**Background**

A store with a stacker crane keeps pallets many deep in channels. It needs a rail shuttle vehicle that leaves the crane, runs in a channel beneath the stored pallets, and lifts, carries and sets down one pallet at a time. The maker is a sheet-metal and machining works. Its deburring tumbler takes parts up to 300 mm, and it pays for special tooling on only a few small parts.

**Goals**

- Carry 1,500 kg, 20 m into a channel, at 80 m/min or more.
- Raise or lower the load within 3.5 s.
- Work 3 h between charges at 30 pallet moves an hour.
- Stop fully loaded within 1.5 m on an emergency stop, to performance level d.
- Let staff tow out and hoist a dead vehicle.
- Cost no more than €25,000 to make, at 150 vehicles a year.

**Constraints**

- Pallets: 800 x 1200 mm to EN 13698-1, long side along the channel. Two openings, 227.5 wide and 100 high, lie 372.5 mm apart between centres.
- Channel: three rails carry the pallet's runners 125 mm above the running surface. Between them lie two troughs at 372 mm centres, each 352 mm between walls, with a 35 mm ledge along each wall and nothing between the ledges.
- Keep 15 mm of air under stored pallets and 15 mm on each side within the openings. Lift the pallet at least 15 mm off the rails.
- Side load against a trough wall: 1 kN at one point.
- Length up to 1,550 mm, to suit the crane. Total mass up to 250 kg.
- Charging on the crane: a pair of rails in line with each trough, 26 mm apart between centres, each 10 mm wide, with tops 9 mm above the running surface.
- Dry, fenced store at room temperature. The vehicle must enter a pallet from either end.

---

**What the middle rail forbids**

The vehicle has to lift through two openings with a rail between them. A single chassis needs a bridge over that rail, and the bridge would stand where the pallets' middle runners pass. A bridge ahead of the pallet meets the next pallet's runner. So I build two like carriers, one for each trough, with no mechanical tie. A safety radio and an absolute encoder on one axle of each keep them in step. This costs a second set of drives, but nearly every piece is made twice, which helps at 150 vehicles a year.

Each carrier takes 750 kg of a centred load. With half of a vehicle of about 200 kg, that is 850 kg on its wheels, or 8.3 kN.

**Height and stroke**

A stored pallet's deck has its underside at 125 + 100 = 225 mm. I put the lowered beam at 205.5 and the raised one at 245.5. The 40 mm stroke first takes up 19.5 mm of air, then lifts the pallet 20.5 mm. The beam is 180 wide, so nearly 24 mm stays free on each side. Whatever is wider than the opening stays below the runners; the wheels reach 115.

The beam is a folded channel of 4 mm S235 with 80 mm skirts. Its cams support it 825.5 mm apart. If the pallet's middle cross board carried everything, the moment would be 3.68 kN x 413 mm = 1.52 kN m. On the channel's section modulus of about 13,800 mm³ that is 110 MPa, without counting the rails inside. The noses slope at 30 degrees and taper in plan, to enter a pallet. Each is one pressing, which saves folding and welding facets 600 times a year, so it earns one of the few tools. A perforated stainless tread takes the wear.

**Lifting 7.6 kN from below**

Load and beam weigh about 7.6 kN. Wedges at 20 degrees would need 110 mm of travel and 2.8 kN of thrust before friction, and a brake would hold that thrust. I prefer four eccentric cams of 20 mm throw on two cross shafts. Half a turn gives the stroke, and both ends are dead centres, so the brake holds next to nothing there.

The torque is 7.6 kN x 20 mm = 152 N m. The follower's geometry raises this to 162, and with friction I allow 183. A 300 W servo motor drives a 160:1 right-angle gearbox and a 20:36 spur pair, 288:1 in all. The gearbox's 120 N m gives 209 N m at the cams, and the drive's current limit gives 300. At 3,000 rpm half a turn takes 2.9 s.

An 08B-1 chain ties the two shafts. Half the torque on a 40.6 mm pitch radius pulls it with 2.3 kN. The cams are case-hardened 16MnCr5. The shafts are 42CrMo4: 1.9 kN acting 47 mm from the bearing's middle gives 58 MPa at the 25 mm seat before the keyway is counted, or 92 if two diagonal cams carry everything. On the driven shaft the gear mesh pushes with 183 N m / 54 mm / cos 20° = 3.6 kN, which adds up to 81 MPa there.

The followers sit on two 8 mm rails inside the beam. At each end, two uprights guide the beam through rollers on hardened tracks and through acetal buttons. Keeper screws in slots hold it captive.

**Eight wheels on one brake**

Rolling at 2 per cent needs 167 N, or 9.6 N m on a 115 mm wheel. A 750 W servo motor with a 12:1 gearbox gives 26 N m continuously and 75 at peak. At 250 rpm the carrier runs 90 m/min.

Braking decides the layout. The motor's 4 N m brake gives 48 N m, or 835 N at the treads. A single braked axle carries 2.1 kN and, on dusty steel at a friction of 0.3, holds only 630 N. So chains join all four axles, and the wheels then need a friction of only 0.1. A second travel gearmotor would work too, but the cost aim speaks against it. The chains alternate between the two sides, so every hub needs just one sprocket and all sixteen hubs are alike.

Each cam shaft lies midway between two axles, which therefore share its load. A wheel carries 1.04 kN on average. At 46 mm from the bearing's middle that is 67 MPa in the 19.4 mm relief groove at the journal's shoulder.

The gearbox rides on its axle. A 285 mm arm leads its torque to a rubber bush: 75 N m gives 263 N. Four guide rollers a carrier, 348 mm over their tyres, run between the trough walls with 2 mm of play a side. A 1 kN push, 15.5 mm below the crossbar, puts 92 MPa into the 12 mm pin.

**Plates rather than castings**

At 300 carriers a year, foundry patterns don't suit this works. The frame is 8 mm S355 side plates with cross plates between them, laser-cut, then milled or drilled where fits matter. Shims take up the width of the welded end frames, and each joint has one dowel a side, so no pitch of dowel holes has to match. Lugs and control panels go through the tumbler. Crossbars are 326 mm long, too long for it, so the mill breaks their edges. Hubs, housings and shafts are turned. Tyres are TPU moulded onto their hubs.

**Power, stop circuit and cables**

Each carrier has a 48 V, 16 Ah pack, or 768 Wh. A cycle needs 167 N x 20 m = 3.3 kJ for rolling and about 1 kJ to reach speed. I allow 10 kJ with losses, the lift and the return. Thirty cycles take 83 Wh, and I allow 100 W for the electronics, so a charge should last about 4 h. Sprung bronze leaves, 20 mm wide, meet the crane's charging rails. The battery tray passes 3 mm above these.

The stop button has two channels, each to its own relay. Either relay removes power from the brakes, the contactor and the drives' torque enable. The radio does the same if the other carrier or the crane falls silent.

Only the left carrier has a laser distance sensor, good for 30 m; the right one follows. Long cable runs are clipped in place, and one free loop follows each beam.

**Assembly and service**

I stand up the left side plate, add housings, axles, cam shafts and cross plates, and close with the right plate. The lift gearmotor, end frames, electrics, wheels and chains follow, and the beam goes on last. The battery hangs on four dowels in bayonet slots: plugs and one screw out, a push on its grip, and it drops out below. Travel chain tensioners are set from outside.

**Check against the brief**

- Payload 1,500 kg: not yet shown. The stresses above are nominal, under a centred load; notches, fatigue and uneven wheel loads have to be worked out for shafts and axles, and the tyres are to be tested. One carrier can lift about 57 per cent of it continuously; beyond that it relies on peak torque.
- 20 m reach: met for the distance sensor, which covers 30 m; the radio link among full racks is to be tested.
- Speed: 90 m/min calculated, or 86 on the smaller wheels. Lift time: 2.9 s at full speed and about 3.2 s with ramps of 0.3 s. Both then have under a tenth in hand, so they are to be timed fully loaded on a low battery.
- 3 h between charges: about 4 h calculated, to be tested.
- Stopping: 835 N of braking and 167 N of rolling drag on 850 kg give about 1.0 m plus reaction time; to be tested. Performance level d is to be validated.
- Air: partly met. The beam has 19.5 mm above it and at least 21 mm a side at the end of the guide play, but the wheels pass only 10 mm under the runners. They must shrink to 110 mm, on axles 2.5 mm lower in the side plates; that gives 15 mm and still 86 m/min, but thins the rim or tyre, which the tyre test must cover. Lift off the rails: met, 20.5 mm.
- Side load of 1 kN: 92 MPa at the guide pin; the whole end frame is to be tested.
- Length: met, 1,399 mm over the guide rollers. Mass: about 200 kg estimated, to be weighed.
- Either end and charging: met by the mirrored noses, and by sprung leaves at 26 mm centres that bear on the rails at 9 mm.
- Recovery: partly met. Crossbar holes take shackles, and 24 V at a socket opens the travel brake. The lift has no hand crank, so a carrier that dies with its beam up is towed out with its pallet. It can't be hoisted under that load, so the lift needs a brake release and a hand drive that keeps hold of the load, both within reach from the carrier's end; where they fit has to be worked out. So does the way to bring shackle and plug to a carrier 20 m in.
- Cost: not costed; purchase prices and shop hours have to be summed against the €25,000 before release. Two like carriers, one travel motor in each, laser-cut plates and a single distance sensor serve it.

Three weak spots remain. At the lift drive's current limit the pinion loads the gearbox shaft with 172 N m / 30 mm / cos 20° = 6.1 kN, against a rating of 6. The drive must be limited to 9.5 A, which gives 5.8. Each cam has only 10 mm of straight key flank: 46 N m gives about 123 MPa there, and double if two cams carry all. The lift gear's key bears 145 MPa at 183 N m, and those in the lift sprockets 136 at half of that. Cams, sprockets and gear need longer keys and hubs, sized for the worst load. Chains and gears lie open, which only a fenced store allows. Towing turns the travel chains next to staff, though, and a hand drive will turn the lift's chain and gears. Bolted sheet guards must cover them all, clear of the lowered beam and no higher than 110 mm where they pass under runners.

**Not yet fit to lift, to tow or to clear the runners**

The changes asked for above are not yet in the model that follows. Each of them holds up its release.

design.py (build123d, millimetres) builds the pieces and their assembly, and ends with product, the parts list, where each made piece names the folder of its shop programs. Its other words: bodies: what moves as one, the first standing still; joins: how the copies of a body hold; joints: a tree, each at 0 in the pose drawn; stops: copies that meet at the end of a range; couples: gears, screws, belts and cables; followers: pushed along until they touch; rolls: how it runs on the floor; cables: drawn only; order: each copy with the way it comes from, and how far; show: about six seconds of the product at work; along: threaded on before the wire is fixed; carries: the load of its use; yearly: how many are made in a year; spec: the ratings, loads, sizes and flows of such a product; drives: what moves each axis; tools: tool points with their payload. Part 1 of 5:

FILE: design.py
import functools
import math

from build123d import *
from build123d.topology import SkipClean


# Twin-beam pallet channel shuttle: two like carriers, each with its own pack, travel drive and lifting beam. Nothing ties them together, so they
# pass under stored pallets either way; a radio link and the axle encoders keep them in step.
# x runs across the channel and y along it. Sizes at a carrier's end count y from the nose. The beams stand raised.
# The pallet stands on rails 125 above the running surface. The stroke takes up 19.5 of air and lifts it 20.5.
# The wheels run on the ledges of each trough, which is open between them.
# Chains and gears lie open: the shuttle works inside a fenced store. Screws without a lock nut are set with medium thread locker.
# Each carrier is towed, and hoisted by itself, by shackles in the outermost holes of its crossbars.

# ---------------------------------------------------------------- vehicle
CARRIER_PITCH = 372  # fork openings of a pallet to EN 13698-1
LENGTH = 1357  # over the noses; the far end mirrors the near one
STROKE = 40
PAYLOAD_KG = 1500

# ---------------------------------------------------------------- standard parts
THREAD = {3: 0.5, 4: 0.7, 5: 0.8, 6: 1, 8: 1.25, 12: 1}  # pitch; M12 x 1 is the thread of the lift switches and the roller pins
CORE = {3: 2.5, 4: 3.3, 5: 4.2, 6: 5, 8: 6.8, 12: 11}
CLEAR = {3: 3.4, 4: 4.5, 5: 5.5, 6: 6.6, 8: 9}
CAP_HEAD = {3: (5.5, 2.5), 4: (7, 3), 5: (8.5, 4), 6: (10, 5), 8: (13, 6)}  # ISO 4762: head, key
SUNK_HEAD = {3: (6.72, 2), 4: (8.96, 2.5), 6: (13.44, 4)}  # ISO 10642: head, key
BUTTON_HEAD = {5: (9.5, 2.75, 3)}  # ISO 7380: head, height, key
HEXAGON = {4: (7, 2.8, 3.2), 5: (8, 3.5, 4.7), 8: (13, 5.3, 6.8)}  # ISO 4017 and 4032: flats, head, nut
LOCK_NUT = {4: 5, 8: 9.2}  # height over the nylon ring
WASHER = {4: (4.3, 9, 0.8), 5: (5.3, 15, 1.2), 8: (8.4, 16, 1.6)}  # ISO 7089, for M5 ISO 7093: bore, outside, thickness
CLIP_W, CLIP_T, CLIP_LEGS, CLIP_REACH, CLIP_END = 10, 1.2, 2.6, 8, 5  # nylon P-clip; reach: from the bundle to the screw
CIRCLIP = {12: (11.5, 1, 1.8, 3.3), 20: (19, 1.2, 2.6, 4), 25: (23.9, 1.2, 3, 4.4), 30: (28.6, 1.5, 3.5, 5)}  # DIN 471: groove, thickness, width, lug
KEY = {20: (6, 6, 3.5, 2.8), 25: (8, 7, 4, 3.3), 30: (8, 7, 4, 3.3)}  # DIN 6885: width, height, depth in shaft, depth in hub
BEARING_6204, BEARING_6001, YOKE_ROLLER = (20, 47, 14), (12, 28, 8), (12, 32, 15)  # bore, outside, width
CHAIN_PITCH, CHAIN_ROLLER, CHAIN_PIN, CHAIN_PLATE = 12.7, 8.51, 4.45, 11.8  # ISO 606 08B-1
CHAIN_INSIDE, CHAIN_LINK, CHAIN_WIDTH, TOOTH_WIDTH = 7.75, 11.3, 17, 7.2
RIVET_HOLE, RIVET_HEAD, TREAD_RIVET_HOLE = 4.1, 7.5, 4.9
CARRIAGE_HEAD, CARRIAGE_NECK, CARRIAGE_L, CARRIAGE_THREAD = (20, 4.5), (8, 5), 50, 22  # DIN 603 M8: head and its height, square neck and its depth
SPRING_WASHER = (4.1, 7.6, 0.9)  # DIN 127 B for M4
TERMINAL_W, TERMINAL_T, TERMINAL_REACH, TERMINAL_TUBE = 8, 0.8, 12, (2.3, 4, 5)  # ring terminal DIN 46234 4-2.5; tube: bore, outside, length
SHIM_T = 0.5  # nominal; each shim is picked from 0.1 to 1 to suit its gap
DOWEL_D, DOWEL_L, CLINCH_HOLE, STUD_D, STUD_L = 5, 16, 5.4, 4, 10
SLIP, TIGHT, PRESS, LEAD = 0.03, 0.01, 0.02, 0.5  # off a shaft in a hub; on a bearing's journal (k6); off a seat (N7); lead-in chamfer
EDGE_BREAK = 0.3  # chamfer on the cut edges of pieces that are too long for the tumbler
EASE = 0.01  # on a seat in which a standing outer ring slides (H7)
RELIEF_W, RELIEF_DEPTH, END_PLAY = 1.3, 0.3, 0.2  # end play: of what a circlip holds

# ---------------------------------------------------------------- beam
BEAM_W, BEAM_TOP, SKIRT, WALL, BEAM_R = 180, 244, 80, 4, 8
NOSE_L, NOSE_DROP, NOSE_FACE, SLOPE, TAPER, TAPER_L, CHIN_L = 120, 60, 48, 30, 15, 60, 8
NOSE_RUN = NOSE_DROP / math.tan(math.radians(SLOPE))
BROW_Z = BEAM_TOP - NOSE_DROP
SLOPE_FRAME = Pos(0, 0, BROW_Z) * Rot(SLOPE, 0, 0)  # y up the slope, z out of it
SKIRT_HOLE_D, SKIRT_HOLE_Z, SKIRT_HOLES = 6, BEAM_TOP - 13, (165, 194, 223)
WINDOW_Y, WINDOW_W, WINDOW_H, WINDOW_ARM, WINDOW_STEM, WINDOW_R = 53, 66, 61, 16, (6.5, 18.5), 8
INSET_W, INSET_L, INSET_T, INSET_SLOT = 96, 90, 3, (13, 35, 50)  # slot: width, length, place up the slope
INSET_RIVETS = [(x, WINDOW_Y + y) for x in (-39.5, 39.5) for y in (-36, 36)]
FACE_SCREWS = [(x, 151) for x in (-55, 55)]
TIE_Y, TIE_Z, TIE_D, TIE_THREAD, TIE_PLAY = 98, 211, 16, 15, 1  # play: each way in the rails' slots, until it is welded
TREAD_T, MESH, MESH_HOLE, MESH_COLUMNS, MESH_ROWS = 1.5, 12, 8, 14, 99  # perforation Qg 8-12
MESH_X = [(k - (MESH_COLUMNS - 1) / 2) * MESH for k in range(MESH_COLUMNS)]
TREAD_W, TREAD_FLAT_L = (n * MESH + MESH - MESH_HOLE for n in (MESH_COLUMNS, MESH_ROWS))
TREAD_FIELD = 5  # rows of holes in one field of the pattern
TREAD_TANGENT = BEAM_R * math.tan(math.radians(SLOPE / 2))
TREAD_TOP_L = LENGTH - 2 * (NOSE_RUN + TREAD_TANGENT)
TREAD_LIP = (TREAD_FLAT_L - TREAD_TOP_L) / 2 - math.radians(SLOPE) * (BEAM_R + TREAD_T / 2)
TREAD_EDGE = NOSE_DROP / math.sin(math.radians(SLOPE)) - TREAD_TANGENT - TREAD_LIP
TREAD_RIVETS = [(MESH_X[k], TREAD_EDGE + MESH - MESH_HOLE / 2) for k in (1, -2)]
EYE_X, EYE_Y, EYE_D = MESH / 2, LENGTH / 2 - 43 * MESH, 10  # the pallet sensor looks through one mesh
EYE_SIZE, EYE_SCREW_Z, EYE_SCREW_PITCH = (32, 12, 21), BEAM_TOP - 22, 20
BRACKET_T, BRACKET_BAR, BRACKET_TONGUE, BRACKET_KNEE = 2, (126, 14), 30, 172
# The nose sensor's fan of 45 degrees reaches from just under the level up to 42.5, so it sees the end of the next pallet's deck from 2.5 m
# down to 26 mm with the beam up, and to 70 mm with it down
BARREL_D, BARREL_Y, BARREL_Z, BARREL_RISE = 18, 69, 198, 20
BARREL_FRAME = Pos(0, BARREL_Y, BARREL_Z) * Rot(90 - BARREL_RISE, 0, 0)  # z along the middle of its fan

# ---------------------------------------------------------------- running gear
WHEEL_D, WHEEL_X, WHEEL_W, TYRE_T, TYRE_EDGE = 115, 147, 22, 8, 1.5  # the guide rollers stand 5 proud of the wheels
RIM_GROOVE_Z, RIM_GROOVE_W, RIM_GROOVE_DEPTH = (4, 14), 4, 2  # they key the tyre on
NOTCHES, NOTCH_L, NOTCH_W, NOTCH_DEPTH = 20, 10, 3, 3
AXLE_Z = WHEEL_D / 2
END_PITCHES, MIDDLE_PITCHES, WHEEL_TEETH, TRAVEL_CHAIN_X = 18, 47, 16, 132
AXLE_Y = [k * CHAIN_PITCH for k in (-MIDDLE_PITCHES / 2 - END_PITCHES, -MIDDLE_PITCHES / 2, MIDDLE_PITCHES / 2, MIDDLE_PITCHES / 2 + END_PITCHES)]
AXLE_D, AXLE_END, AXLE_KEY_X, AXLE_KEY_L, DRIVE_KEY_L = 25, 163, 140, 32, 50
HUB_END, HUB_D, HUB_NOSE_D, HUB_RECESS_D = 160, 40, 28, 85  # the hub's outer face
JOURNAL_X = 105  # inner face of the axle and cam shaft bearings
JOURNAL_END = JOURNAL_X + BEARING_6204[2]
HOUSING_D, HOUSING_FLANGE_D, HOUSING_FLANGE_T, HOUSING_PCD, HOUSING_LIP_D, HOUSING_LIP_T = 55, 78, 5, 67, 41, 2
HOUSING_FLOAT = 0.5  # each shaft floats with its bearings between the lips of its two housings
HOUSING_SCREWS = [(HOUSING_PCD / 2 * math.cos(math.radians(a)), HOUSING_PCD / 2 * math.sin(math.radians(a))) for a in (0, 120, 240)]
GUIDE_X, GUIDE_Y, GUIDE_D, GUIDE_W, GUIDE_Z, GUIDE_LIP = 139, 14, 70, 23, 51, (49, 2)
CAP_D, CAP_T, CAP_PCD, SPACER_D, SPACER_NOSE_D = 39, 6, 22, 46, 16
CAP_SCREWS = [(CAP_PCD / 2 * math.cos(math.radians(a)), CAP_PCD / 2 * math.sin(math.radians(a))) for a in (270, 30, 150)]
GUIDE_SHOULDER, GUIDE_SHOULDER_D = 4, 24
GUIDE_BEARING_Z = GUIDE_Z + GUIDE_W - GUIDE_SHOULDER - 2 * BEARING_6001[2]

# ---------------------------------------------------------------- lift: four eccentric cams under a frame inside the beam
CAM_PITCHES, LIFT_TEETH, LIFT_CHAIN_X = 65, 20, -88
CAM_Y, CAM_Z, CAM_X, CAM_D, CAM_W = CAM_PITCHES * CHAIN_PITCH / 2, 64, 59, 76, 16
SHAFT_D, SEAT_D, SEAT_END, SHAFT_END, CAM_KEY_L, LIFT_HUB_D = 30, 25, 99, 122, 36, 42
MODULE, GEAR_TEETH, PINION_TEETH, BACKLASH, MESH_ANGLE = 3, 36, 20, 0.2, 45
GEAR_X, GEAR_L, GEAR_W, GEAR_HUB_D, PINION_W = 4, 40, 22, 50, 24
GEAR_CENTRES = MODULE * (GEAR_TEETH + PINION_TEETH) / 2
PINION_Y = -CAM_Y + GEAR_CENTRES * math.cos(math.radians(MESH_ANGLE))
PINION_Z = CAM_Z + GEAR_CENTRES * math.sin(math.radians(MESH_ANGLE))
RAIL_X, RAIL_T, RAIL_DEPTH, RAIL_BOSS, RAIL_LEG, RAIL_ARCH_Z, RAIL_TOP = 49, 8, 28, 18, 14, 200, BEAM_TOP - WALL
FOLLOWER = (LENGTH / 2 - CAM_Y, CAM_Z + STROKE / 2 + CAM_D / 2 + YOKE_ROLLER[1] / 2)
RIB_T, RIB_NOTCH, RIB_DEPTH, RIB_SLOT_X, RIB_SLOT = 8, 12, 30, 33, (16, 10)
RIB_LEG = (24, 8, 72)  # braces the rail over the roller: width at the top and at the foot, depth
RIB_Y = (EYE_Y - EYE_SIZE[1] / 2 - RIB_T / 2, FOLLOWER[0])
PIN_HEAD_D, PIN_HEAD_T, PIN_ROOT_R, PIN_KEY, PIN_THREAD_L = 20, 4.5, 0.4, 6, 10
BUTTON_D, BUTTON_SHANK_D, BUTTON_SHANK_L, GUIDE_PLAY = 10, 6, 7, 0.5
TOE_Y, TOE_Z, KEEPER, BUTTON = 78, (92, 154), (85, 128), (96, 128)
KEEPER_PLAY = 1.5  # all round the M6 keeper screw, so that the cams pass both dead centres freely
KEEPER_SLOT_W = 6 + 2 * KEEPER_PLAY
KEEPER_SLOT_L = STROKE + KEEPER_SLOT_W

# ---------------------------------------------------------------- frame
SIDE_X, SIDE_T, SIDE_Z, SIDE_START, STRIP_W, STRIP_T = 101, 8, (10, 106), 108, 18, 4
SIDE_L = LENGTH - 2 * SIDE_START
SIDE_BORES = [(y, AXLE_Z) for y in AXLE_Y] + [(-CAM_Y, CAM_Z), (CAM_Y, CAM_Z)]
SIDE_WINDOWS, SIDE_WINDOW, SIDE_WINDOW_Z = (-155, 155), (110, 38), 42
BAR_TOP, BAR_T, BAR_W, BAR_STRAIGHT, BAR_END_R, BAR_HOLE_D, BAR_HOLES = 88, 10, 68, 121, 24, 28, (-103, -67, 67, 103)
BAR_SLOT_W, BAR_SLOTS, BAR_WEB, BAR_RECESS_L, BAR_RECESS = 33, (10, 19), (6, 16), 80, 1.5
LUG_Y, LUG_T, LUG_TOP = GUIDE_Y + BAR_W / 2, 10, 86
LUG_CORNERS = [(71.5, 4), (100, 4, 5), (100, 12), (125, 30), (125, LUG_TOP), (71.5, LUG_TOP)]
GUSSET_T, GUSSET_BOLTS = 5, [(122, 97), (119, 22)]
# Shims take up the width of the welded end frame, outside and inside its gussets. Each joint has one dowel a side, both on one axis that is
# reamed after welding, so no pitch of holes has to match; they set the distance between the beam's tracks
GUSSET_DOWEL, WALL_DOWEL_Z, FRAME_SHIM_Y, FRAME_SHIM_Z = (116, 82), 77, (109, 135), (12, 105)
GUSSET_FACE = SIDE_X - SHIM_T
GUSSET_X = GUSSET_FACE - GUSSET_T
WALL_X = GUSSET_X - SHIM_T
GUSSET_CORNERS = [(LUG_Y + LUG_T, 10), (136, 10, 6), (136, 110, 4), (115, 110), (64, 93), (64, LUG_TOP), (LUG_Y + LUG_T, LUG_TOP)]
STAY_W, STAY_H, STAY_L, STAY_Z, STAY_PROUD, TAB_PLAY = 12, 35, 19, 34, 2, 0.2
ARM_T, ARM_END, ARM_Z, ARM_NOTCH_X, SCRAPER = 5, 166, (11, 45), 118, (152, 20)
BLADE, BLADE_Z, BLADE_R, SCRAPER_PLATE, SCRAPER_PLATE_Z = (30, 36, 5), 5, 2, (20, 28, 3), 9
SLEEVE_D, SLEEVE_L, BLADE_HOLE = 8, 4, 7.8  # the blade grips the sleeve; the screw clamps through it and squeezes the blade by a fifth
WALL_Y, WALL_T, WALL_Z, WALL_SCREW_Z, WALL_HOLES, WALL_HOLE_Z = 66, 10, (37, 84), (45, 62), (-45, -26, 26, 45), 45
ARCH_W, ARCH_H, ARCH_R = 54, 10, 8
UPRIGHT_X, UPRIGHT_T, UPRIGHT_W, UPRIGHT_Z, UPRIGHT_TAB = 37, 10, 26, (47, 158), 8
UPRIGHT_Y = WALL_Y + WALL_T
TRACK_T, TRACK_L, TRACK_Z, TRACK_SCREW_PITCH, TRACK_THREAD = 4, 82, 88, 72, 7  # a hardened strip on each upright; its shim sets the beam's play
TRACK_Y = UPRIGHT_Y + UPRIGHT_W + SHIM_T
TRACK_ROLLER = (TRACK_Y + TRACK_T + GUIDE_PLAY + YOKE_ROLLER[1] / 2, 112)
SWITCHES, SWITCH_TAIL = [(90, 64), (90, 146)], 20  # beam down, beam up
EDGE_THREAD, FOOT_THREAD, DOWEL_DEPTH = 14, 9, DOWEL_L - SIDE_T + 1  # depths in plate edges

# ---------------------------------------------------------------- drives
DRIVE_X, FRAME_SIZE, HEAD_W, SPIGOT_D, MOTOR_PCD, MOTOR_SHAFT_D = -20, 80, 76, 70, 90, 19  # servo flange 80
MOTOR_FLANGE_T, BRAKE_L, BRAKE_D, ENCODER_L, ENCODER_D = 10, 40, 76, 24, 58
TRAVEL_RATIO, TRAVEL_BOX_L, TRAVEL_MOTOR_L = 12, 95, 115
LIFT_RATIO, LIFT_BOX_L, LIFT_MOTOR_L = 160, 135, 80
SPUR_GAIN = 0.97 * GEAR_TEETH / PINION_TEETH
LIFT_RATED = int(120 * SPUR_GAIN)  # N m at the cams: the gearbox's 120 through the spur pair
LIFT_PEAK = int(0.95 * 10 / 7.5 * LIFT_RATIO * 0.85 * SPUR_GAIN)  # the lift drive's 10 A give 172 N m at the gearbox, which bears 180
MOTOR_SCREWS = [(x * MOTOR_PCD / math.sqrt(8), y * MOTOR_PCD / math.sqrt(8)) for x in (-1, 1) for y in (-1, 1)]
FOOT_SCREWS, FOOT_DOWELS = [(along, across) for along in (-25, 25) for across in (-25, 25)], [(0, -25), (0, 25)]
# The travel gearmotor rides on its axle, between two circlips. An arm leads its torque to a rubber bush on the left side plate:
# 75 N m give 263 N there, 1 MPa on the rubber
PAD_T, PAD_PCD, TORQUE_ARM_L, TORQUE_ARM_R, TORQUE_ARM_BORE, TORQUE_EYE_Z = 3, 60, 285, (40, 19), 42, 50  # radius at the gearbox and at the eye
PAD_SCREWS = [(x * PAD_PCD / math.sqrt(8), y * PAD_PCD / math.sqrt(8)) for x in (-1, 1) for y in (-1, 1)]
TORQUE_EYE = (AXLE_Y[2] - TORQUE_ARM_L, TORQUE_EYE_Z)
BUSH_D, BUSH_L, BUSH_SLEEVE_D, BUSH_PROUD, POST_D = 25, 20, 13, 2, 20  # proud: the sleeve, at each end; post: the spacers of bush and tensioners
CROSS_T, BULKHEAD_GAP = 10, 3
SADDLE_Y, SADDLE_TOP, SADDLE_SCREW_Y, SADDLE_DOWEL_Y = (-353, -244), PINION_Z - FRAME_SIZE / 2, -254, -335
SADDLE_WINDOW, SADDLE_WINDOW_Y, SADDLE_TONGUE, SADDLE_ROOT_R = (150, 24, 8), -276, (64, 66, 6), 8
# The mesh lifts the saddle's front, so it is thick there, with an M8 screw a side. Behind its step it clears the second axle and the pack
SADDLE_T, SADDLE_STEP_Y, SADDLE_FRONT_SCREW_Y = 20, -314, -345
SADDLE_FRONT_SCREW = (SADDLE_FRONT_SCREW_Y, SADDLE_TOP - SADDLE_T / 2)
# Two dowels are tight in the lift gearbox's foot. The one beside the pinion sets the mesh in a reamed hole of the saddle; the other squares
# the gearbox in a slot along their line, so their pitch needn't match
SADDLE_SLOT_W, SADDLE_SLOT_PLAY = DOWEL_D + SLIP, 1  # play: each way along it
BULKHEAD_Y, BULKHEAD_Z, BULKHEAD_SCREW_Z, BULKHEAD_DOWEL_Z = AXLE_Y[2] + FRAME_SIZE / 2 + BULKHEAD_GAP, (34, WALL_Z[1]), (42, 76), 59
CROSS_SCREWS = [(SADDLE_SCREW_Y, SADDLE_TOP - CROSS_T / 2)] + [(BULKHEAD_Y + CROSS_T / 2, z) for z in BULKHEAD_SCREW_Z]
CROSS_DOWELS = [(SADDLE_DOWEL_Y, SADDLE_TOP - CROSS_T / 2), (BULKHEAD_Y + CROSS_T / 2, BULKHEAD_DOWEL_Z)]
ODOMETER_X, ODOMETER_D, ODOMETER_L = 45, 72, 24
TETHER_X, TETHER_W, TETHER_T = 82, 14, 0.5  # the encoder's spring tether: its screw, width and thickness

# ---------------------------------------------------------------- chain guides and take-up
CHAIN_GUIDE_T, CHAIN_GUIDE_H, CHAIN_GUIDE_RAMP, CHAIN_GAP = 30, 16, (15, 4), 0.1
TRAVEL_GUIDE_Y, TRAVEL_GUIDE_SCREW_Y, TRAVEL_GUIDE_TAPER = (-240, 150), (-200, 40), (90, 8)  # its underside tapers away over the tensioned strand
WEAR_X, WEAR_SIZE, WEAR_SCREWS = -82, (28, 240, 3), [(8, -95), (8, 95)]  # on the tray, under the lift chain's lower strand
TRAVEL_CHAINS = [("Middle chain", 1, 1, 2), ("End chain", -1, 0, 1), ("End chain", -1, 3, 2)]  # side, the axle that follows, the one that leads
# The lower strand of each travel chain runs over a ball-bearing sprocket beside the leading axle. It stands as for a new chain and rises in its
# slot by a pitch of chain, after which the offset link comes out
TENSIONER_TEETH, TENSIONER_REACH, TENSIONER_SLOT_Z, TENSIONER_WRAP, TENSIONER_RUN = 11, 65, (30, 57), 10, 3  # in pitches: round the wheel's sprocket, and from there
TENSIONER_Y = [AXLE_Y[leads] + (follows - leads) * TENSIONER_REACH for _, _, follows, leads in TRAVEL_CHAINS]
# The lift chain's slack upper strand dips between two idlers under a third, which slides down 26 and takes up three pitches
DIP_START, DIP_LINKS, DIP_RUN = 25, 5, 4  # in pitches: from the front shaft, and of each slope along itself and along the channel
DIP_ANGLE = math.acos(DIP_RUN / DIP_LINKS)
IDLER_D, IDLER_W, IDLER_BORE, IDLER_PLAY, IDLER_HEAD, IDLER_THREAD, IDLER_SLIDE = 30, 22, 16, 0.3, (22, 3), 14, (4, 26)  # slide: up, down

# ---------------------------------------------------------------- electrics
SHEET_T = 2
TRAY_Y, TRAY_L, TRAY_Z, TRAY_SCREW = -155, 234, (12, 46), (-60, 38)
TRAY_DOWELS, TRAY_SLOT_W, TRAY_SLIDE, TRAY_PLAY = [(-240, 36), (-85, 36)], 5.5, 12, 0.8  # the tray hangs on four dowels in bayonet slots
TRAY_TONGUE, TRAY_GRIP = (120, 40, 10), (90, 22)
PACK_X, PACK_SIZE, PACK_SCREWS = 11, (156, 230, 57), [(x, y) for x in (-65, 65) for y in (-100, 100)]
PACK_PORTS = {"plus": (50, 58), "minus": (28, 58), "second minus": (-30, 58), "board": (-52, 58), "charge": (72, 26)}
DECK_TOP, DECK_LOW, DECK_Y, DECK_ARM, DECK_SCREW_Z = 116, 84, (78, 330), (28, 76, -236, -32), 92  # arm: inner edge, neck, front, back
DECK_SCREW_Y = {-1: (100, 210), 1: (-150, 100, 210)}
AMP_X, AMP_Y, AMP_SIZE, AMP_EAR, AMP_SOCKET_L, PLUG_L = 50, 125, (62, 64, 40), 8, 4, 6
AMP_PORTS = {"minus": (-20, 129), "chopper": (0, 129), "plus": (20, 129), "encoder": (-20, 147), "motor": (0, 147)}
FUSE, FUSE_SIZE, CONTACTOR, CONTACTOR_SIZE = (50, -86), (28, 44, 20), (60, -200), (44, 48, 44)
DECK_UNITS = {"Lift drive": ((-AMP_X, AMP_Y), AMP_SIZE, 10), "Servo drive": ((AMP_X, AMP_Y), AMP_SIZE, 10),
              "Fuse holder": (FUSE, FUSE_SIZE, 9), "Contactor": (CONTACTOR, CONTACTOR_SIZE, 0)}  # middle, size, stagger of its two screws
RESISTOR, RESISTOR_SIZE, RESISTOR_PORT = (32, 53), (38, 72, 24), (8, 24)  # on a side plate, which cools it
HOOD_Y, HOOD_SIZE, HOOD_T, HOOD_FOOT, HOOD_APRON = 266, (144, 116, 38), 1.5, 13, 17
HOOD_STUDS = [(s * (HOOD_SIZE[0] / 2 + HOOD_FOOT - 5), 0) for s in (-1, 1)]
BOARD_SIZE, STANDOFF_D, STANDOFF_L = (136, 100, 1.6), 4.2, 10
BOARD_SCREWS = [(x, y) for x in (-63, 63) for y in (-45, 45)]
BOARD_Z = DECK_TOP - SHEET_T + STANDOFF_L
FRONT_PLUGS = {"lift drive": -AMP_X, "beam": -32, "lift brake": -18, "supply": -6, "contactor": 9, "travel brake": 22, "laser": 34, "travel drive": AMP_X}
REAR_PLUGS = {"stop": -51, "reset": -38, "radio": -19, "down": 0, "up": 13, "release": 26, "key": 37, "odometer": 50}
RADIO, COAX_SOCKET = (23, 22), (6, 10)  # the module on the board, and its aerial socket from its middle
SAFETY_RADIO, SAFETY_RADIO_PORTS = ((-10, 0), (50, 70, 26), -18), {"radio": -9, "aerial": 7}  # on the hood: middle, size, stagger of its two screws
HUB_Y, HUB_SIZE, HUB_Z, HUB_SCREW_PITCH = 105, (18, 70, 24), 226, 60
CARRIER_SIZE, CARRIER_PLAY, CARRIER_SCREW_X, CONTACT_X, CONTACT_Y = (124, 26, 3), 0.3, 55, 13, 85
# The crane's two charging rails are 10 wide and stand 9 over the running surface, so battery tray and lift gear pass them whichever way the carrier leaves
CONTACT_W, CONTACT_T, CONTACT_FREE, CONTACT_PATH = 20, 0.8, 6, [(-7, 0), (12, 0), (48, -25), (54, -25), (71, -15)]
CONTACT_SEAT = (CONTACT_W + 0.6, 1)  # keeps a leaf from swivelling into the other
CONTACT_POST_D, CONTACT_POST_FLANGE, CONTACT_POST_PROUD = 8, (11, 1.2), 0.1  # the post stands proud of the seat, so the screw clamps metal alone
CHARGE_CLIPS, LASER_CLIPS = [(y, 31) for y in (92, 260, 470)], [(y, 92) for y in (-480, -372, -262)]  # screws in a side plate
RAIL_CLIPS, DECK_CLIP = [(y, 221) for y in (-250, -50, 260)], (-2, 100)
# A duct on bulkhead and rear wall takes the cables down the carrier's middle, in two bundles, to the lift switches and the panel
DUCT_T, DUCT_W, DUCT_H, DUCT_TONGUE, DUCT_Y = 1.5, 48, 20, (38, 30), (BULKHEAD_Y, LENGTH / 2 - WALL_Y)  # tongue: width, length
DUCT_BUNDLE, DUCT_CLIP_X, DUCT_CLIP_Y, DUCT_WINDOW = 10, 2, {-1: (388, 554), 1: (400, 566)}, (22, 10)
# The panel hangs under the rear crossbar; what stands out of it stays behind the crossbar's edge
PANEL_Y, PANEL_T, PANEL_W, PANEL_H, PANEL_Z = 8, 4, 156, 44, 54
PANEL_X = {"stop": 60, "reset": 31, "aerial": 0, "release": -32, "key": -60}
PANEL_HOLES, KEY_FLATS = {"stop": 16.2, "reset": 16.2, "aerial": 12.2, "release": 16.2, "key": 19.2}, 17.2

# ---------------------------------------------------------------- laser distance sensor under the left crossbar
PIVOT_W, PIVOT_Y, PIVOT_H, PIVOT_RISE = 28, (-3, 34), 12, 3
CLAMP_Y, CLAMP_T = (8, PIVOT_Y[1]), 4  # it ends behind the chin of the lowered nose
PIVOT_SCREWS = [(-7, 25), (7, 25)]
LASER_PLATE, LASER_PLATE_Y = (186, 54, 6), 19
LASER_PLATE_Z = BAR_TOP - BAR_T - PIVOT_H - LASER_PLATE[2]
LASER_STUDS, LASER_JACKS, LASER_SCREWS = [(-85, 0), (85, 0)], [(-79, 38), (79, 38)], [(24, 4), (35, 32)]
LASER, LASER_SIZE = (17.5, 24), (51, 58, 22)

BASE = (Align.CENTER, Align.CENTER, Align.MIN)
TOP = (Align.CENTER, Align.CENTER, Align.MAX)


# ================================================================ shared features
def outline(*corners):
    """A sketch through corners (x, y) or (x, y, radius)."""
    with BuildSketch() as sketch:
        Polygon(*[c[:2] for c in corners], align=None)
        for corner in corners:
            if len(corner) > 2:
                fillet(sketch.vertices().sort_by_distance(corner[:2])[0], corner[2])
    return sketch.sketch


def folded(path, t, r):
    """Section of a sheet that lies t thick to the left of path, with bends of inner radius r."""
    points = [Vector(p) for p in path]
    lefts = [(b - a).normalized().rotate(Axis.Z, 90) for a, b in zip(points, points[1:])]
    near, far = [tuple(points[0])[:2]], [tuple(points[0] + lefts[0] * t)[:2]]
    for point, a, b in zip(points[1:], lefts, lefts[1:]):
        inner, outer = (r, r + t) if a.cross(b).Z > 0 else (r + t, r)
        near.append((*tuple(point)[:2], outer))
        far.append((*tuple(point + (a + b) * (t / (1 + a.dot(b))))[:2], inner))
    return outline(*near, tuple(points[-1])[:2], tuple(points[-1] + lefts[-1] * t)[:2], *far[::-1])


def turned(*profile):
    """A solid of revolution about z through (diameter, z)."""
    with BuildPart() as part:
        with BuildSketch(Plane.XZ):
            Polygon(*[(d / 2, z) for d, z in profile], align=None)
        revolve(axis=Axis.Z)
    return part.part


def facing(point, way):
    return Location(Plane(point, z_dir=way))


def drill(points, d):
    """Holes along z through the part that is being built."""
    with Locations(*points):
        Hole(d / 2)


def countersink(places, d, head, depth=None):
    with Locations(*places):
        CounterSinkHole(d / 2, head / 2, depth, 90)


def blind_hole(d, depth, core, run_out):
    """A tapped or reamed hole down from z = 0, with the drilled run-out and point below it."""
    return turned((0, 0), (d, 0), (d, -depth), (core, -depth), (core, -depth - run_out), (0, -depth - run_out - 0.3 * core))


def tap_blind(places, d, depth):
    tool = blind_hole(d, depth, CORE[d], 3 * THREAD[d])
    with Locations(*places):
        add(tool, mode=Mode.SUBTRACT)


def ream_blind(places):
    tool = blind_hole(DOWEL_D - PRESS, DOWEL_DEPTH, DOWEL_D - 0.2, 0.5)
    with Locations(*places):
        add(tool, mode=Mode.SUBTRACT)


def groove(d, z, way):
    """DIN 471 groove for a ring that lies toward way from a hub's face at z: (diameter, from, to)."""
    root, t = CIRCLIP[d][:2]
    return (root, *sorted((z + way * (END_PLAY + t), z + way * (END_PLAY - 0.1))))


def relief(d, z, way):
    return (d - 2 * RELIEF_DEPTH, *sorted((z, z + way * RELIEF_W)))


def cut_grooves(grooves):
    for root, low, high in grooves:
        add(turned((root, low), (root + 4, low), (root + 4, high), (root, high)), mode=Mode.SUBTRACT)


def keyseat(d, z, length):
    """The pocket of a DIN 6885 key, on the +x side of a shaft along z."""
    width, height, depth, _ = KEY[d]
    with BuildPart() as pocket:
        with BuildSketch(Plane((d / 2 - depth, 0, z), x_dir=(0, 0, 1), z_dir=(1, 0, 0))):
            SlotOverall(length, width)
        extrude(amount=height)
    return pocket.part


def cut_keyway(d, turn=0):
    Box(d / 2 + KEY[d][3], KEY[d][0], 400, rotation=(0, 0, turn), align=(Align.MIN, Align.CENTER, Align.CENTER), mode=Mode.SUBTRACT)


def bore(d, low, high):
    """Profile of a bore with a lead-in at each end, from its top down."""
    return [(d + 2 * LEAD, high), (d, high - LEAD), (d, low + LEAD), (d + 2 * LEAD, low)]


def pitch_radius(teeth):
    return CHAIN_PITCH / 2 / math.sin(math.pi / teeth)


def tip_diameter(teeth):
    return round(2 * pitch_radius(teeth) + 0.4 * CHAIN_PITCH)


def sprocket_sketch(teeth):
    """ISO 606 teeth with a gap on +x."""
    seat, flank, pitch, tip = 0.515 * CHAIN_ROLLER, 0.12 * CHAIN_ROLLER * (teeth + 2), pitch_radius(teeth), tip_diameter(teeth) / 2
    out = Vector(-1, 0).rotate(Axis.Z, 45 / teeth - 70)
    start, centre = Vector(pitch, 0) + out * seat, Vector(pitch, 0) + out * (seat + flank)
    turn = math.atan2(centre.Y, centre.X) - math.acos((centre.length**2 + tip**2 - flank**2) / (2 * centre.length * tip))
    end = Vector(tip, 0).rotate(Axis.Z, math.degrees(turn))
    middle = centre + ((start + end) / 2 - centre).normalized() * flank
    with BuildSketch() as sketch:
        with BuildLine():
            for k in range(teeth):
                at = lambda p, side=1, step=0: Vector(p.X, side * p.Y).rotate(Axis.Z, (k + step) * 360 / teeth)
                ThreePointArc(at(end, -1), at(middle, -1), at(start, -1))
                ThreePointArc(at(start, -1), at(Vector(pitch - seat, 0)), at(start))
                ThreePointArc(at(start), at(middle), at(end))
                ThreePointArc(at(end), at(Vector(tip, 0), 1, 0.5), at(end, -1, 1))
        make_face()
    return sketch.sketch


def cut_sprocket(teeth, z):
    shape = sprocket_sketch(teeth)
    with BuildPart(mode=Mode.PRIVATE) as gaps:
        with BuildSketch(Plane.XY.offset(z - TOOTH_WIDTH / 2)):
            Circle(tip_diameter(teeth) / 2 + 2)
            add(shape, mode=Mode.SUBTRACT)
        extrude(amount=TOOTH_WIDTH)
    add(gaps.part, mode=Mode.SUBTRACT)


def tooth_ring(teeth, z):
    """Profile of a sprocket's rim, from below; the teeth narrow toward their tips. The blank stands 0.5 over them."""
    tip, half = tip_diameter(teeth) + 1, TOOTH_WIDTH / 2
    return [(tip - 8, z - half), (tip, z - half + 1), (tip, z + half - 1), (tip - 8, z + half)]


def gear_sketch(teeth):
    """20 degree involute teeth with a tooth on +x."""
    pitch = MODULE * teeth / 2
    base, root, tip = pitch * math.cos(math.radians(20)), pitch - 1.25 * MODULE, pitch + MODULE
    involute = lambda r: math.tan(a := math.acos(min(base / r, 1))) - a
    half = lambda r: math.degrees((math.pi * MODULE - BACKLASH) / 4 / pitch + involute(pitch) - involute(r))
    radii = [max(base, root) + (tip - max(base, root)) * f for f in (0, 0.15, 0.4, 0.7, 1)]
    with BuildSketch() as sketch:
        with BuildLine():
            for k in range(teeth):
                at = lambda r, side, step=0: Vector(r, 0).rotate(Axis.Z, (k + step) * 360 / teeth + side * half(r))
                for side in (-1, 1):
                    Spline(*[at(r, side) for r in radii])
                    if base > root:
                        Line(at(root, side), at(base, side))
                ThreePointArc(at(tip, -1), at(tip, 0), at(tip, 1))
                ThreePointArc(at(root, 1), at(root, 0, 0.5), at(root, -1, 1))
        make_face()
    return sketch.sketch


# ================================================================ beam
EYE_HOLES = [(-s * EYE_X, s * (LENGTH / 2 - EYE_Y)) for s in (-1, 1)]


def make_beam_channel():
    half = BEAM_W / 2
    with BuildPart() as channel:
        with BuildSketch(Plane.XZ):
            add(folded([(half, -SKIRT), (half, 0), (-half, 0), (-half, -SKIRT)], WALL, BEAM_R - WALL))
        extrude(amount=LENGTH / 2 - NOSE_L, both=True)
        drill(EYE_HOLES, EYE_D)
        drill([facing((0, s * (LENGTH / 2 - y), SKIRT_HOLE_Z - BEAM_TOP), (1, 0, 0)) for s in (-1, 1) for y in SKIRT_HOLES], SKIRT_HOLE_D)
    return channel.part


@functools.cache
def nose_form(inset):
    """The nose's solid form, inset below its outer face; it runs on behind and below the nose."""
    half, back, low = BEAM_W / 2, NOSE_L + 150, BROW_Z - 250
    chin = half - TAPER_L * math.tan(math.radians(TAPER))
    mitre = lambda angle: inset * math.tan(math.radians(angle / 2))
    plan = [(chin - mitre(90 - TAPER), inset), (half - inset, TAPER_L + mitre(TAPER)), (half - inset, back)]
    with BuildPart() as form:
        with BuildSketch(Plane.YZ):
            Polygon((inset, low), (back, low), (back, BEAM_TOP - inset), (NOSE_RUN + mitre(SLOPE), BEAM_TOP - inset), (inset, BROW_Z - mitre(90 - SLOPE)), align=None)
        extrude(amount=half + 1, both=True)
        with BuildSketch(Plane.XY.offset(low)):
            Polygon(*plan, *[(-x, y) for x, y in plan[::-1]], align=None)
        extrude(amount=BEAM_TOP - low + 1, mode=Mode.INTERSECT)
        fillet([e for e in form.edges() if e.center().Z > low + 1 and e.center().Y < back - 1], BEAM_R - inset)
    return form.part


def window_corners():
    """The S-shaped sensor window, in the plane of the slope."""
    w, h, (near, far) = WINDOW_W / 2, WINDOW_H / 2, WINDOW_STEM
    half = [(-w, -h), (near, -h, WINDOW_R), (far, h - WINDOW_ARM, WINDOW_R), (w, h - WINDOW_ARM)]
    return [(s * x, WINDOW_Y + s * y, *r) for s in (1, -1) for x, y, *r in half]


NOSE_FACE_SCREWS = [SLOPE_FRAME.inverse() * facing((x, 0, z), (0, -1, 0)) for x, z in FACE_SCREWS]
NOSE_TIE_SCREWS = [SLOPE_FRAME.inverse() * facing((s * BEAM_W / 2, TIE_Y, TIE_Z), (s, 0, 0)) for s in (-1, 1)]


def make_nose():
    chin_z, skirt_z, upright = BROW_Z - NOSE_FACE, BEAM_TOP - SKIRT, SLOPE_FRAME.inverse()
    outer, inner = nose_form(0), nose_form(WALL)
    with BuildPart() as nose:
        add(upright * outer)
        add(upright * inner, mode=Mode.SUBTRACT)
        with BuildSketch(Plane(upright * Plane.YZ.location)):
            add(outline((-1, chin_z), (CHIN_L, chin_z), (TAPER_L, skirt_z, 20), (NOSE_L, skirt_z), (NOSE_L, BEAM_TOP + 1), (-1, BEAM_TOP + 1)))
        extrude(amount=BEAM_W, both=True, mode=Mode.INTERSECT)
        extrude(outline(*window_corners()), amount=-WALL - 1, mode=Mode.SUBTRACT)
        countersink(INSET_RIVETS, RIVET_HOLE, RIVET_HEAD, WALL + 1)
        drill(TREAD_RIVETS, TREAD_RIVET_HOLE)
        countersink(NOSE_FACE_SCREWS, CLEAR[4], SUNK_HEAD[4][0], WALL + 1)
        countersink(NOSE_TIE_SCREWS, CLEAR[6], SUNK_HEAD[6][0], WALL + 1)
    return nose.part


def tread_lip(round_holes):
    """Bent down over a nose through the second row of holes."""
    inner, lip_frame = (MESH_ROWS - 4) * MESH / 2, Pos(0, -LENGTH / 2, -BEAM_TOP) * SLOPE_FRAME
    on_lip = lambda up, out: tuple((lip_frame * Pos(0, up, out)).position)[1:]
    bend_row, web = (MESH_ROWS - 3) * MESH / 2 - MESH_HOLE / 2, MESH - MESH_HOLE
    with BuildPart() as lip:
        with BuildSketch(Plane.YZ):
            add(folded([on_lip(TREAD_EDGE, 0), (NOSE_RUN - LENGTH / 2, 0), (-inner, 0)], TREAD_T, BEAM_R))
        extrude(amount=TREAD_W / 2, both=True)
        with BuildSketch(*[Plane.YZ.offset(x - MESH_HOLE / 2) for x in MESH_X]):
            Polygon(on_lip(TREAD_EDGE + MESH + web, -1), (-bend_row, -2), (-bend_row, 4), on_lip(TREAD_EDGE + MESH + web, 4), align=None)
        extrude(amount=MESH_HOLE, mode=Mode.SUBTRACT)
        with BuildSketch(Plane(lip_frame).offset(-1)):
            for hole in [(x, TREAD_RIVETS[0][1]) for x in MESH_X]:
                with Locations(hole):
                    if hole in round_holes:
                        Circle(TREAD_RIVET_HOLE / 2)
                    else:
                        Rectangle(MESH_HOLE, MESH_HOLE)
        extrude(amount=TREAD_T + 2, mode=Mode.SUBTRACT)
    return lip.part


def make_tread():
    """The front rivets locate it. At the rear their large flanges clamp it over square holes, with 1.6 of play each way."""
    lips = [tread_lip(TREAD_RIVETS), Rot(0, 0, 180) * tread_lip([])]
    with BuildPart(mode=Mode.PRIVATE) as field:
        with BuildSketch():
            Rectangle(TREAD_W, TREAD_FIELD * MESH)
            with GridLocations(MESH, MESH, MESH_COLUMNS, TREAD_FIELD):
                Rectangle(MESH_HOLE, MESH_HOLE, mode=Mode.SUBTRACT)
        extrude(amount=TREAD_T)
    fields = [place * field.part for place in GridLocations(0, TREAD_FIELD * MESH, 1, (MESH_ROWS - 4) // TREAD_FIELD)]
    with SkipClean(), BuildPart() as tread:
        add([*fields, *lips], clean=False)
    return tread.part


def make_sensor_inset():
    with BuildPart() as inset:
        with BuildSketch():
            with Locations((0, WINDOW_Y)):
                RectangleRounded(INSET_W, INSET_L, 4)
            with Locations((0, INSET_SLOT[2])):
                SlotOverall(INSET_SLOT[1], INSET_SLOT[0], rotation=90, mode=Mode.SUBTRACT)
        extrude(amount=INSET_T)
        drill(INSET_RIVETS, RIVET_HOLE)
    return inset.part


def make_sensor_bracket():
    top = tuple((BARREL_FRAME * Pos(0, BRACKET_TONGUE / 2 - 1)).position)[1:]
    foot = (BARREL_Y - (BARREL_Z - BRACKET_KNEE) * math.tan(math.radians(BARREL_RISE)), BRACKET_KNEE)
    bar_z = FACE_SCREWS[0][1]
    with BuildPart() as bracket:
        with BuildSketch(Plane.YZ):
            add(folded([top, foot, (WALL, BRACKET_KNEE), (WALL, bar_z)], BRACKET_T, BRACKET_T))
        extrude(amount=BRACKET_TONGUE / 2, both=True)
        with BuildSketch(Plane.XZ.offset(-WALL)):
            with Locations((0, bar_z)):
                RectangleRounded(*BRACKET_BAR, 3)
        extrude(amount=-BRACKET_T)
        drill([facing((x, 0, z), (0, 1, 0)) for x, z in FACE_SCREWS], CLINCH_HOLE)
        drill([BARREL_FRAME], BARREL_D + 0.3)
    return bracket.part


TIE_L = BEAM_W - 2 * WALL - 0.4  # room for the powder coat and the nose's tolerance


def make_nose_tie():
    with BuildPart() as tie:
        Cylinder(TIE_D / 2, TIE_L)
        chamfer(tie.edges().filter_by(GeomType.CIRCLE), LEAD)
        tap_blind([facing((0, 0, s * TIE_L / 2), (0, 0, s)) for s in (-1, 1)], 6, TIE_THREAD)
    return tie.part


def both_ends(*points):
    """Places (y, z) that count from the nose, at both ends of a long plate."""
    return [(s * (LENGTH / 2 - y), z) for y, z in points for s in (-1, 1)]


RAIL_TAPS = {YOKE_ROLLER[0]: both_ends(FOLLOWER, TRACK_ROLLER), 6: both_ends(KEEPER), 4: [(HUB_Y + s * HUB_SCREW_PITCH / 2, HUB_Z) for s in (-1, 1)] + RAIL_CLIPS}
RAIL_REAMS = {BUTTON_SHANK_D: both_ends(BUTTON)}


def make_lift_rail():
    (cam_y, cam_z), (track_y, _), (toe_low, toe_high), boss, leg = FOLLOWER, TRACK_ROLLER, TOE_Z, RAIL_BOSS, RAIL_LEG
    throat, horn = UPRIGHT_Y + UPRIGHT_W + 6, boss - 1
    half = [(cam_y + leg, RAIL_TOP - RAIL_DEPTH, 8), (cam_y + leg, cam_z - leg, leg - 1), (cam_y - leg, cam_z - leg, leg - 1), (cam_y - 2 * boss, RAIL_ARCH_Z, 20),
            (track_y + 2 * boss - 3, RAIL_ARCH_Z, 20), (track_y + boss - 6, toe_low, 12), (TOE_Y, toe_low, 4), (TOE_Y, toe_high, 4), (throat, toe_high, 8), (throat, TIE_Z - horn, 8),
            (TIE_Y - horn, TIE_Z - horn, 12), (TIE_Y - horn, TIE_Z + 8, 8), (NOSE_L, RAIL_TOP)]
    with BuildPart() as rail:
        with BuildSketch():
            add(outline(*[(y - LENGTH / 2, *rest) for y, *rest in half], *[(LENGTH / 2 - y, *rest) for y, *rest in half[::-1]]))
            with Locations(*both_ends(*[(y, RAIL_TOP) for y in RIB_Y])):
                Rectangle(RIB_T + TAB_PLAY, 2 * RIB_NOTCH, mode=Mode.SUBTRACT)
            with Locations(*both_ends((TIE_Y, TIE_Z))):
                SlotCenterToCenter(2 * TIE_PLAY, TIE_D + TAB_PLAY, mode=Mode.SUBTRACT)
        extrude(amount=RAIL_T)
        for d, points in [*RAIL_TAPS.items(), *RAIL_REAMS.items()]:
            drill(points, d)
    return rail.part


RIB_TAPS = [(EYE_X + s * EYE_SCREW_PITCH / 2, EYE_SCREW_Z - RAIL_TOP) for s in (-1, 1)]


def make_rib():
    wing, web, (root, foot, depth) = BEAM_W / 2 - BEAM_R, RAIL_X - TAB_PLAY / 2, RIB_LEG
    half = [(web - root, -RIB_DEPTH, 6), (web - foot, -depth, 2), (web, -depth, 2), (web, -RIB_NOTCH), (wing, -RIB_NOTCH, 2), (wing, 0, 2)]
    with BuildPart() as rib:
        with BuildSketch():
            add(outline(*half, *[(-x, *rest) for x, *rest in half[::-1]]))
            with Locations((-RIB_SLOT_X, HUB_Z - RAIL_TOP), (RIB_SLOT_X, HUB_Z - RAIL_TOP)):
                SlotOverall(*RIB_SLOT, mode=Mode.SUBTRACT)  # cable ways
        extrude(amount=RIB_T)
        drill(RIB_TAPS, 3)
    return rib.part


PIN_L, PIN_D = YOKE_ROLLER[2] + RAIL_T, YOKE_ROLLER[0] - SLIP
PIN_PROFILE = [(PIN_D - 1.6, PIN_L), (PIN_D, PIN_L - 0.8), (PIN_D, 0), (PIN_HEAD_D, 0), (PIN_HEAD_D, -PIN_HEAD_T)]


def solid_of(profile):
    return turned((0, profile[0][1]), *profile, (0, profile[-1][1]))


def make_roller_pin():
    """Of bar that is sold quenched and tempered. Screwed into the rail at 35 N m, it clamps the roller's inner ring and side washers with 18 kN."""
    with BuildPart() as pin:
        add(solid_of(PIN_PROFILE))
        fillet(pin.edges().filter_by(GeomType.CIRCLE).sort_by_distance((0, 0, 0))[0], PIN_ROOT_R)
        cut_socket(PIN_KEY, PIN_L, PIN_L + PIN_HEAD_T)
    return pin.part


BUTTON_T = RAIL_X - UPRIGHT_X - UPRIGHT_T - GUIDE_PLAY
BUTTON_PROFILE = [(BUTTON_SHANK_D - 1, BUTTON_SHANK_L), (BUTTON_SHANK_D + 0.08, BUTTON_SHANK_L - 1), (BUTTON_SHANK_D + 0.08, 0), (BUTTON_D, 0), (BUTTON_D, -BUTTON_T)]


def make_slide_button():
    with BuildPart() as button:
        add(solid_of(BUTTON_PROFILE))
    return button.part


# ================================================================ frame
def ear_screws(middle, size, stagger):
    return [(middle[0] - s * stagger, middle[1] + s * (size[1] + AMP_EAR) / 2) for s in (-1, 1)]


TRAVEL_GUIDE_TOP = AXLE_Z + pitch_radius(WHEEL_TEETH) - CHAIN_PLATE / 2 - CHAIN_GAP
GUIDE_SCREWS = [(y, TRAVEL_GUIDE_TOP - CHAIN_GUIDE_H / 2) for y in TRAVEL_GUIDE_SCREW_Y]
DIP_Y, DIP_TOP, IDLER_REACH = (DIP_START + DIP_RUN + 0.5) * CHAIN_PITCH - CAM_Y, CAM_Z + pitch_radius(LIFT_TEETH), (IDLER_D + CHAIN_PLATE) / 2 + CHAIN_GAP
FIXED_IDLERS = [(DIP_Y + s * ((DIP_RUN + 0.5) * CHAIN_PITCH + IDLER_REACH * math.tan(DIP_ANGLE / 2)), DIP_TOP - IDLER_REACH) for s in (-1, 1)]
SLIDING_IDLER = (DIP_Y, DIP_TOP - (DIP_RUN + 0.5) * CHAIN_PITCH * math.tan(DIP_ANGLE) + IDLER_REACH / math.cos(DIP_ANGLE))
RESISTOR_SCREWS = [(RESISTOR[0] + along, RESISTOR[1] + up) for up, along in ear_screws((0, 0), RESISTOR_SIZE, 10)]
SIDE_TAPS = {5: [(y + across, z + up) for y, z in SIDE_BORES for up, across in HOUSING_SCREWS] + GUIDE_SCREWS,
             4: CHARGE_CLIPS + LASER_CLIPS + RESISTOR_SCREWS}
SIDE_REAMS = {DOWEL_D: CROSS_DOWELS, DOWEL_D - PRESS: both_ends(GUSSET_DOWEL) + TRAY_DOWELS}
SIDE_HOLES = {CLEAR[4]: [TRAY_SCREW] + [(y, DECK_SCREW_Z) for y in DECK_SCREW_Y[1]], CLEAR[6]: CROSS_SCREWS, CLEAR[8]: both_ends(*GUSSET_BOLTS) + FIXED_IDLERS + [TORQUE_EYE, SADDLE_FRONT_SCREW]}

def make_side_plate():
    up, down = IDLER_SLIDE
    with BuildPart() as plate:
        with BuildSketch():
            add(outline((-SIDE_L / 2, SIDE_Z[0], 5), (SIDE_L / 2, SIDE_Z[0], 5), (SIDE_L / 2, SIDE_Z[1]), (-SIDE_L / 2, SIDE_Z[1])))
            with Locations(*[(y, SIDE_WINDOW_Z) for y in SIDE_WINDOWS]):
                RectangleRounded(*SIDE_WINDOW, 12, mode=Mode.SUBTRACT)
            with Locations((DIP_Y, SLIDING_IDLER[1] + (up - down) / 2)):
                SlotCenterToCenter(up + down, CLEAR[8], rotation=90, mode=Mode.SUBTRACT)
            with Locations(*[(y, TENSIONER_SLOT_Z[0]) for y in TENSIONER_Y]):
                RectangleRounded(CLEAR[8], TENSIONER_SLOT_Z[1] - TENSIONER_SLOT_Z[0], 1, align=(Align.CENTER, Align.MIN), mode=Mode.SUBTRACT)
        extrude(amount=SIDE_T)
        drill(SIDE_BORES, HOUSING_D)
        for d, points in [*SIDE_TAPS.items(), *SIDE_REAMS.items(), *SIDE_HOLES.items()]:
            drill(points, d)
    return plate.part


def make_top_strip():
    with BuildPart() as strip:
        Box(STRIP_W, SIDE_L, STRIP_T)
    return strip.part


BAR_ROLLERS = [(-GUIDE_X, GUIDE_Y), (GUIDE_X, GUIDE_Y)]
BAR_TAPS = [(x + u, y + v) for x, y in BAR_ROLLERS for u, v in CAP_SCREWS]


def bar_recess_sketch():
    with BuildSketch() as recess:
        with Locations((0, sum(BAR_WEB) / 2)):
            RectangleRounded(BAR_RECESS_L, BAR_WEB[1] - BAR_WEB[0] + 2, 4.5)
    return recess.sketch


def crossbar_sketch():
    corner = Vector(BAR_STRAIGHT - GUIDE_X, BAR_W / 2)
    touch = (corner.normalized() * BAR_END_R).rotate(Axis.Z, -math.degrees(math.acos(BAR_END_R / corner.length)))
    half = [(GUIDE_X + p.X, GUIDE_Y + s * p.Y) for p, s in ((corner, -1), (touch, -1), (touch, 1), (corner, 1))]
    with BuildSketch() as bar:
        Polygon(*half, *[(-x, y) for x, y in half[::-1]], align=None)
        with Locations(*BAR_ROLLERS):
            Circle(BAR_END_R)
        with Locations(*[(x, GUIDE_Y) for x in BAR_HOLES]):
            Circle(BAR_HOLE_D / 2, mode=Mode.SUBTRACT)
        for y, width in ((BAR_WEB[0] - BAR_SLOTS[0] / 2, BAR_SLOTS[0]), (BAR_WEB[1] + BAR_SLOTS[1] / 2, BAR_SLOTS[1])):
            with Locations((0, y)):
                RectangleRounded(BAR_SLOT_W, width, 2, mode=Mode.SUBTRACT)
    return bar.sketch


def make_crossbar():
    with BuildPart() as bar:
        extrude(crossbar_sketch(), amount=BAR_T)
        extrude(Pos(0, 0, BAR_T) * bar_recess_sketch(), amount=-BAR_RECESS, mode=Mode.SUBTRACT)
        drill(BAR_ROLLERS, BEARING_6001[0])
        drill(BAR_TAPS, 4)
    return bar.part


def make_lug():
    with BuildPart() as lug:
        with BuildSketch():
            add(outline(*LUG_CORNERS))
            with Locations((GUSSET_X - STAY_W / 2, STAY_Z)):
                Rectangle(STAY_W + TAB_PLAY, STAY_H + TAB_PLAY, mode=Mode.SUBTRACT)  # the stay is welded all round in it
        extrude(amount=LUG_T / 2, both=True)
    return lug.part


def make_stay():
    with BuildPart() as stay:
        Box(STAY_W, STAY_L, STAY_H)
    return stay.part


WALL_SCREWS, WALL_DOWEL = [(WALL_Y + WALL_T / 2, z) for z in WALL_SCREW_Z], (WALL_Y + WALL_T / 2, WALL_DOWEL_Z)


def make_gusset():
    with BuildPart() as gusset:
        extrude(outline(*GUSSET_CORNERS), amount=GUSSET_T)
        drill(GUSSET_BOLTS, CLEAR[8])
        drill(WALL_SCREWS, CLEAR[6])
        drill([GUSSET_DOWEL, WALL_DOWEL], DOWEL_D)
    return gusset.part


def shim(across, along, holes):
    """It spans across and along; holes: their places by diameter."""
    with BuildPart() as leaf:
        with BuildSketch():
            with Locations((sum(across) / 2, sum(along) / 2)):
                RectangleRounded(across[1] - across[0], along[1] - along[0], 1)
        extrude(amount=SHIM_T)
        for d, points in holes.items():
            drill(points, d)
    return leaf.part


def make_frame_shim():
    return shim(FRAME_SHIM_Y, FRAME_SHIM_Z, {CLEAR[8]: GUSSET_BOLTS, CLEAR[5]: [GUSSET_DOWEL]})


def make_wall_shim():
    return shim((WALL_Y, UPRIGHT_Y), WALL_Z, {CLEAR[6]: WALL_SCREWS, CLEAR[5]: [WALL_DOWEL]})


def make_scraper_arm():
    with BuildPart() as arm:
        with BuildSketch():
            add(outline((GUSSET_FACE, ARM_Z[0]), (ARM_END, ARM_Z[0], 3), (ARM_END, ARM_Z[1], 3), (GUSSET_FACE, ARM_Z[1])))
            with Locations((ARM_NOTCH_X, ARM_Z[0])):
                Rectangle(ARM_T, 2 * ARM_T, mode=Mode.SUBTRACT)
        extrude(amount=ARM_T / 2, both=True)
        drill([SCRAPER], 5)
    return arm.part


def scraper_leaf(size, low, radius, hole):
    with BuildPart() as leaf:
        with BuildSketch():
            with Locations((0, low + size[1] / 2 - SCRAPER[1])):
                RectangleRounded(size[0], size[1], radius)
            Circle(hole / 2, mode=Mode.SUBTRACT)
        extrude(amount=size[2])
    return leaf.part


def make_scraper_blade():
    return scraper_leaf(BLADE, BLADE_Z, BLADE_R, BLADE_HOLE)


def make_scraper_plate():
    return scraper_leaf(SCRAPER_PLATE, SCRAPER_PLATE_Z, 2, CLEAR[5])


def make_scraper_sleeve():
    with BuildPart() as sleeve:
        Cylinder(SLEEVE_D / 2, SLEEVE_L, align=BASE)
        drill([(0, 0)], CLEAR[5])
    return sleeve.part


def arch_corners(play):
    x, z = ARCH_W / 2 - play, WALL_Z[0] + ARCH_H - play
    return [(-x, WALL_Z[0]), (-x, z, ARCH_R), (x, z, ARCH_R), (x, WALL_Z[0])]


def end_wall_sketch(stock=0):
    half = WALL_X + stock
    with BuildSketch() as wall:
        add(outline((-half, WALL_Z[0]), *arch_corners(0), (half, WALL_Z[0]), (half, WALL_Z[1]), (-half, WALL_Z[1])))
        with Locations(*[(s * (UPRIGHT_X + UPRIGHT_T / 2), WALL_Z[1]) for s in (-1, 1)]):
            Rectangle(UPRIGHT_T + TAB_PLAY, 2 * UPRIGHT_TAB, mode=Mode.SUBTRACT)
    return wall.sketch


WALL_EDGE_TAPS, WALL_EDGE_REAMS = ([facing((s * WALL_X, z, WALL_T / 2), (s, 0, 0)) for s in (-1, 1) for z in heights] for heights in (WALL_SCREW_Z, [WALL_DOWEL_Z]))
WALL_FOOT_TAPS = [facing((s * CARRIER_SCREW_X, WALL_Z[0], WALL_T / 2), (0, -1, 0)) for s in (-1, 1)]
DUCT_TAP = facing((0, WALL_Z[1], WALL_T / 2), (0, 1, 0))  # in the top edge of wall and bulkhead
WALL_SPARE_HOLES = [(x, WALL_HOLE_Z + 3 * (abs(x) < ARCH_W / 2 + 3)) for x in WALL_HOLES]


def make_end_wall():
    with BuildPart() as wall:
        extrude(end_wall_sketch(), amount=WALL_T)
        drill(WALL_SPARE_HOLES, 3)
        tap_blind(WALL_EDGE_TAPS, 6, EDGE_THREAD)
        tap_blind([*WALL_FOOT_TAPS, DUCT_TAP], 4, FOOT_THREAD)
        ream_blind(WALL_EDGE_REAMS)
    return wall.part


def upright_sketch(stock=0):
    (low, high), back, tab = UPRIGHT_Z, UPRIGHT_Y + UPRIGHT_W + stock, WALL_Z[1] - UPRIGHT_TAB
    return outline((UPRIGHT_Y, low), (back, low), (back, high, 4), (UPRIGHT_Y, high, 4), (UPRIGHT_Y, WALL_Z[1]), (WALL_Y, WALL_Z[1]), (WALL_Y, tab), (UPRIGHT_Y, tab))


def keeper_slot_sketch():
    with BuildSketch() as slot:
        with Locations((KEEPER[0], KEEPER[1] - STROKE / 2)):
            SlotOverall(KEEPER_SLOT_L, KEEPER_SLOT_W, rotation=90)
    return slot.sketch


TRACK_HOLES = [(0, s * TRACK_SCREW_PITCH / 2) for s in (-1, 1)]
TRACK_TAPS = [facing((UPRIGHT_Y + UPRIGHT_W, TRACK_Z + up, UPRIGHT_T / 2), (1, 0, 0)) for _, up in TRACK_HOLES]


def make_upright():
    with BuildPart() as upright:
        extrude(upright_sketch(), amount=UPRIGHT_T)
        extrude(keeper_slot_sketch(), amount=UPRIGHT_T, mode=Mode.SUBTRACT)
        drill(SWITCHES, 12)
        tap_blind(TRACK_TAPS, 3, TRACK_THREAD)
    return upright.part


def make_track():
    """Hardened and ground; its screws lie beyond the roller's run."""
    with BuildPart() as track:
        Box(UPRIGHT_T, TRACK_L, TRACK_T, align=BASE)
        countersink([(x, y, TRACK_T) for x, y in TRACK_HOLES], CLEAR[3], SUNK_HEAD[3][0])
    return track.part


def make_track_shim():
    return shim((-UPRIGHT_T / 2, UPRIGHT_T / 2), (-TRACK_L / 2, TRACK_L / 2), {CLEAR[3]: TRACK_HOLES})


def on_both_edges(places, z=CROSS_T / 2):
    return [facing((s * SIDE_X, y, z), (s, 0, 0)) for s in (-1, 1) for y in places]


SADDLE_HOLES, (SADDLE_SLOT, SADDLE_REAM) = ([(DRIVE_X + across, PINION_Y + along) for along, across in points] for points in (FOOT_SCREWS, FOOT_DOWELS))
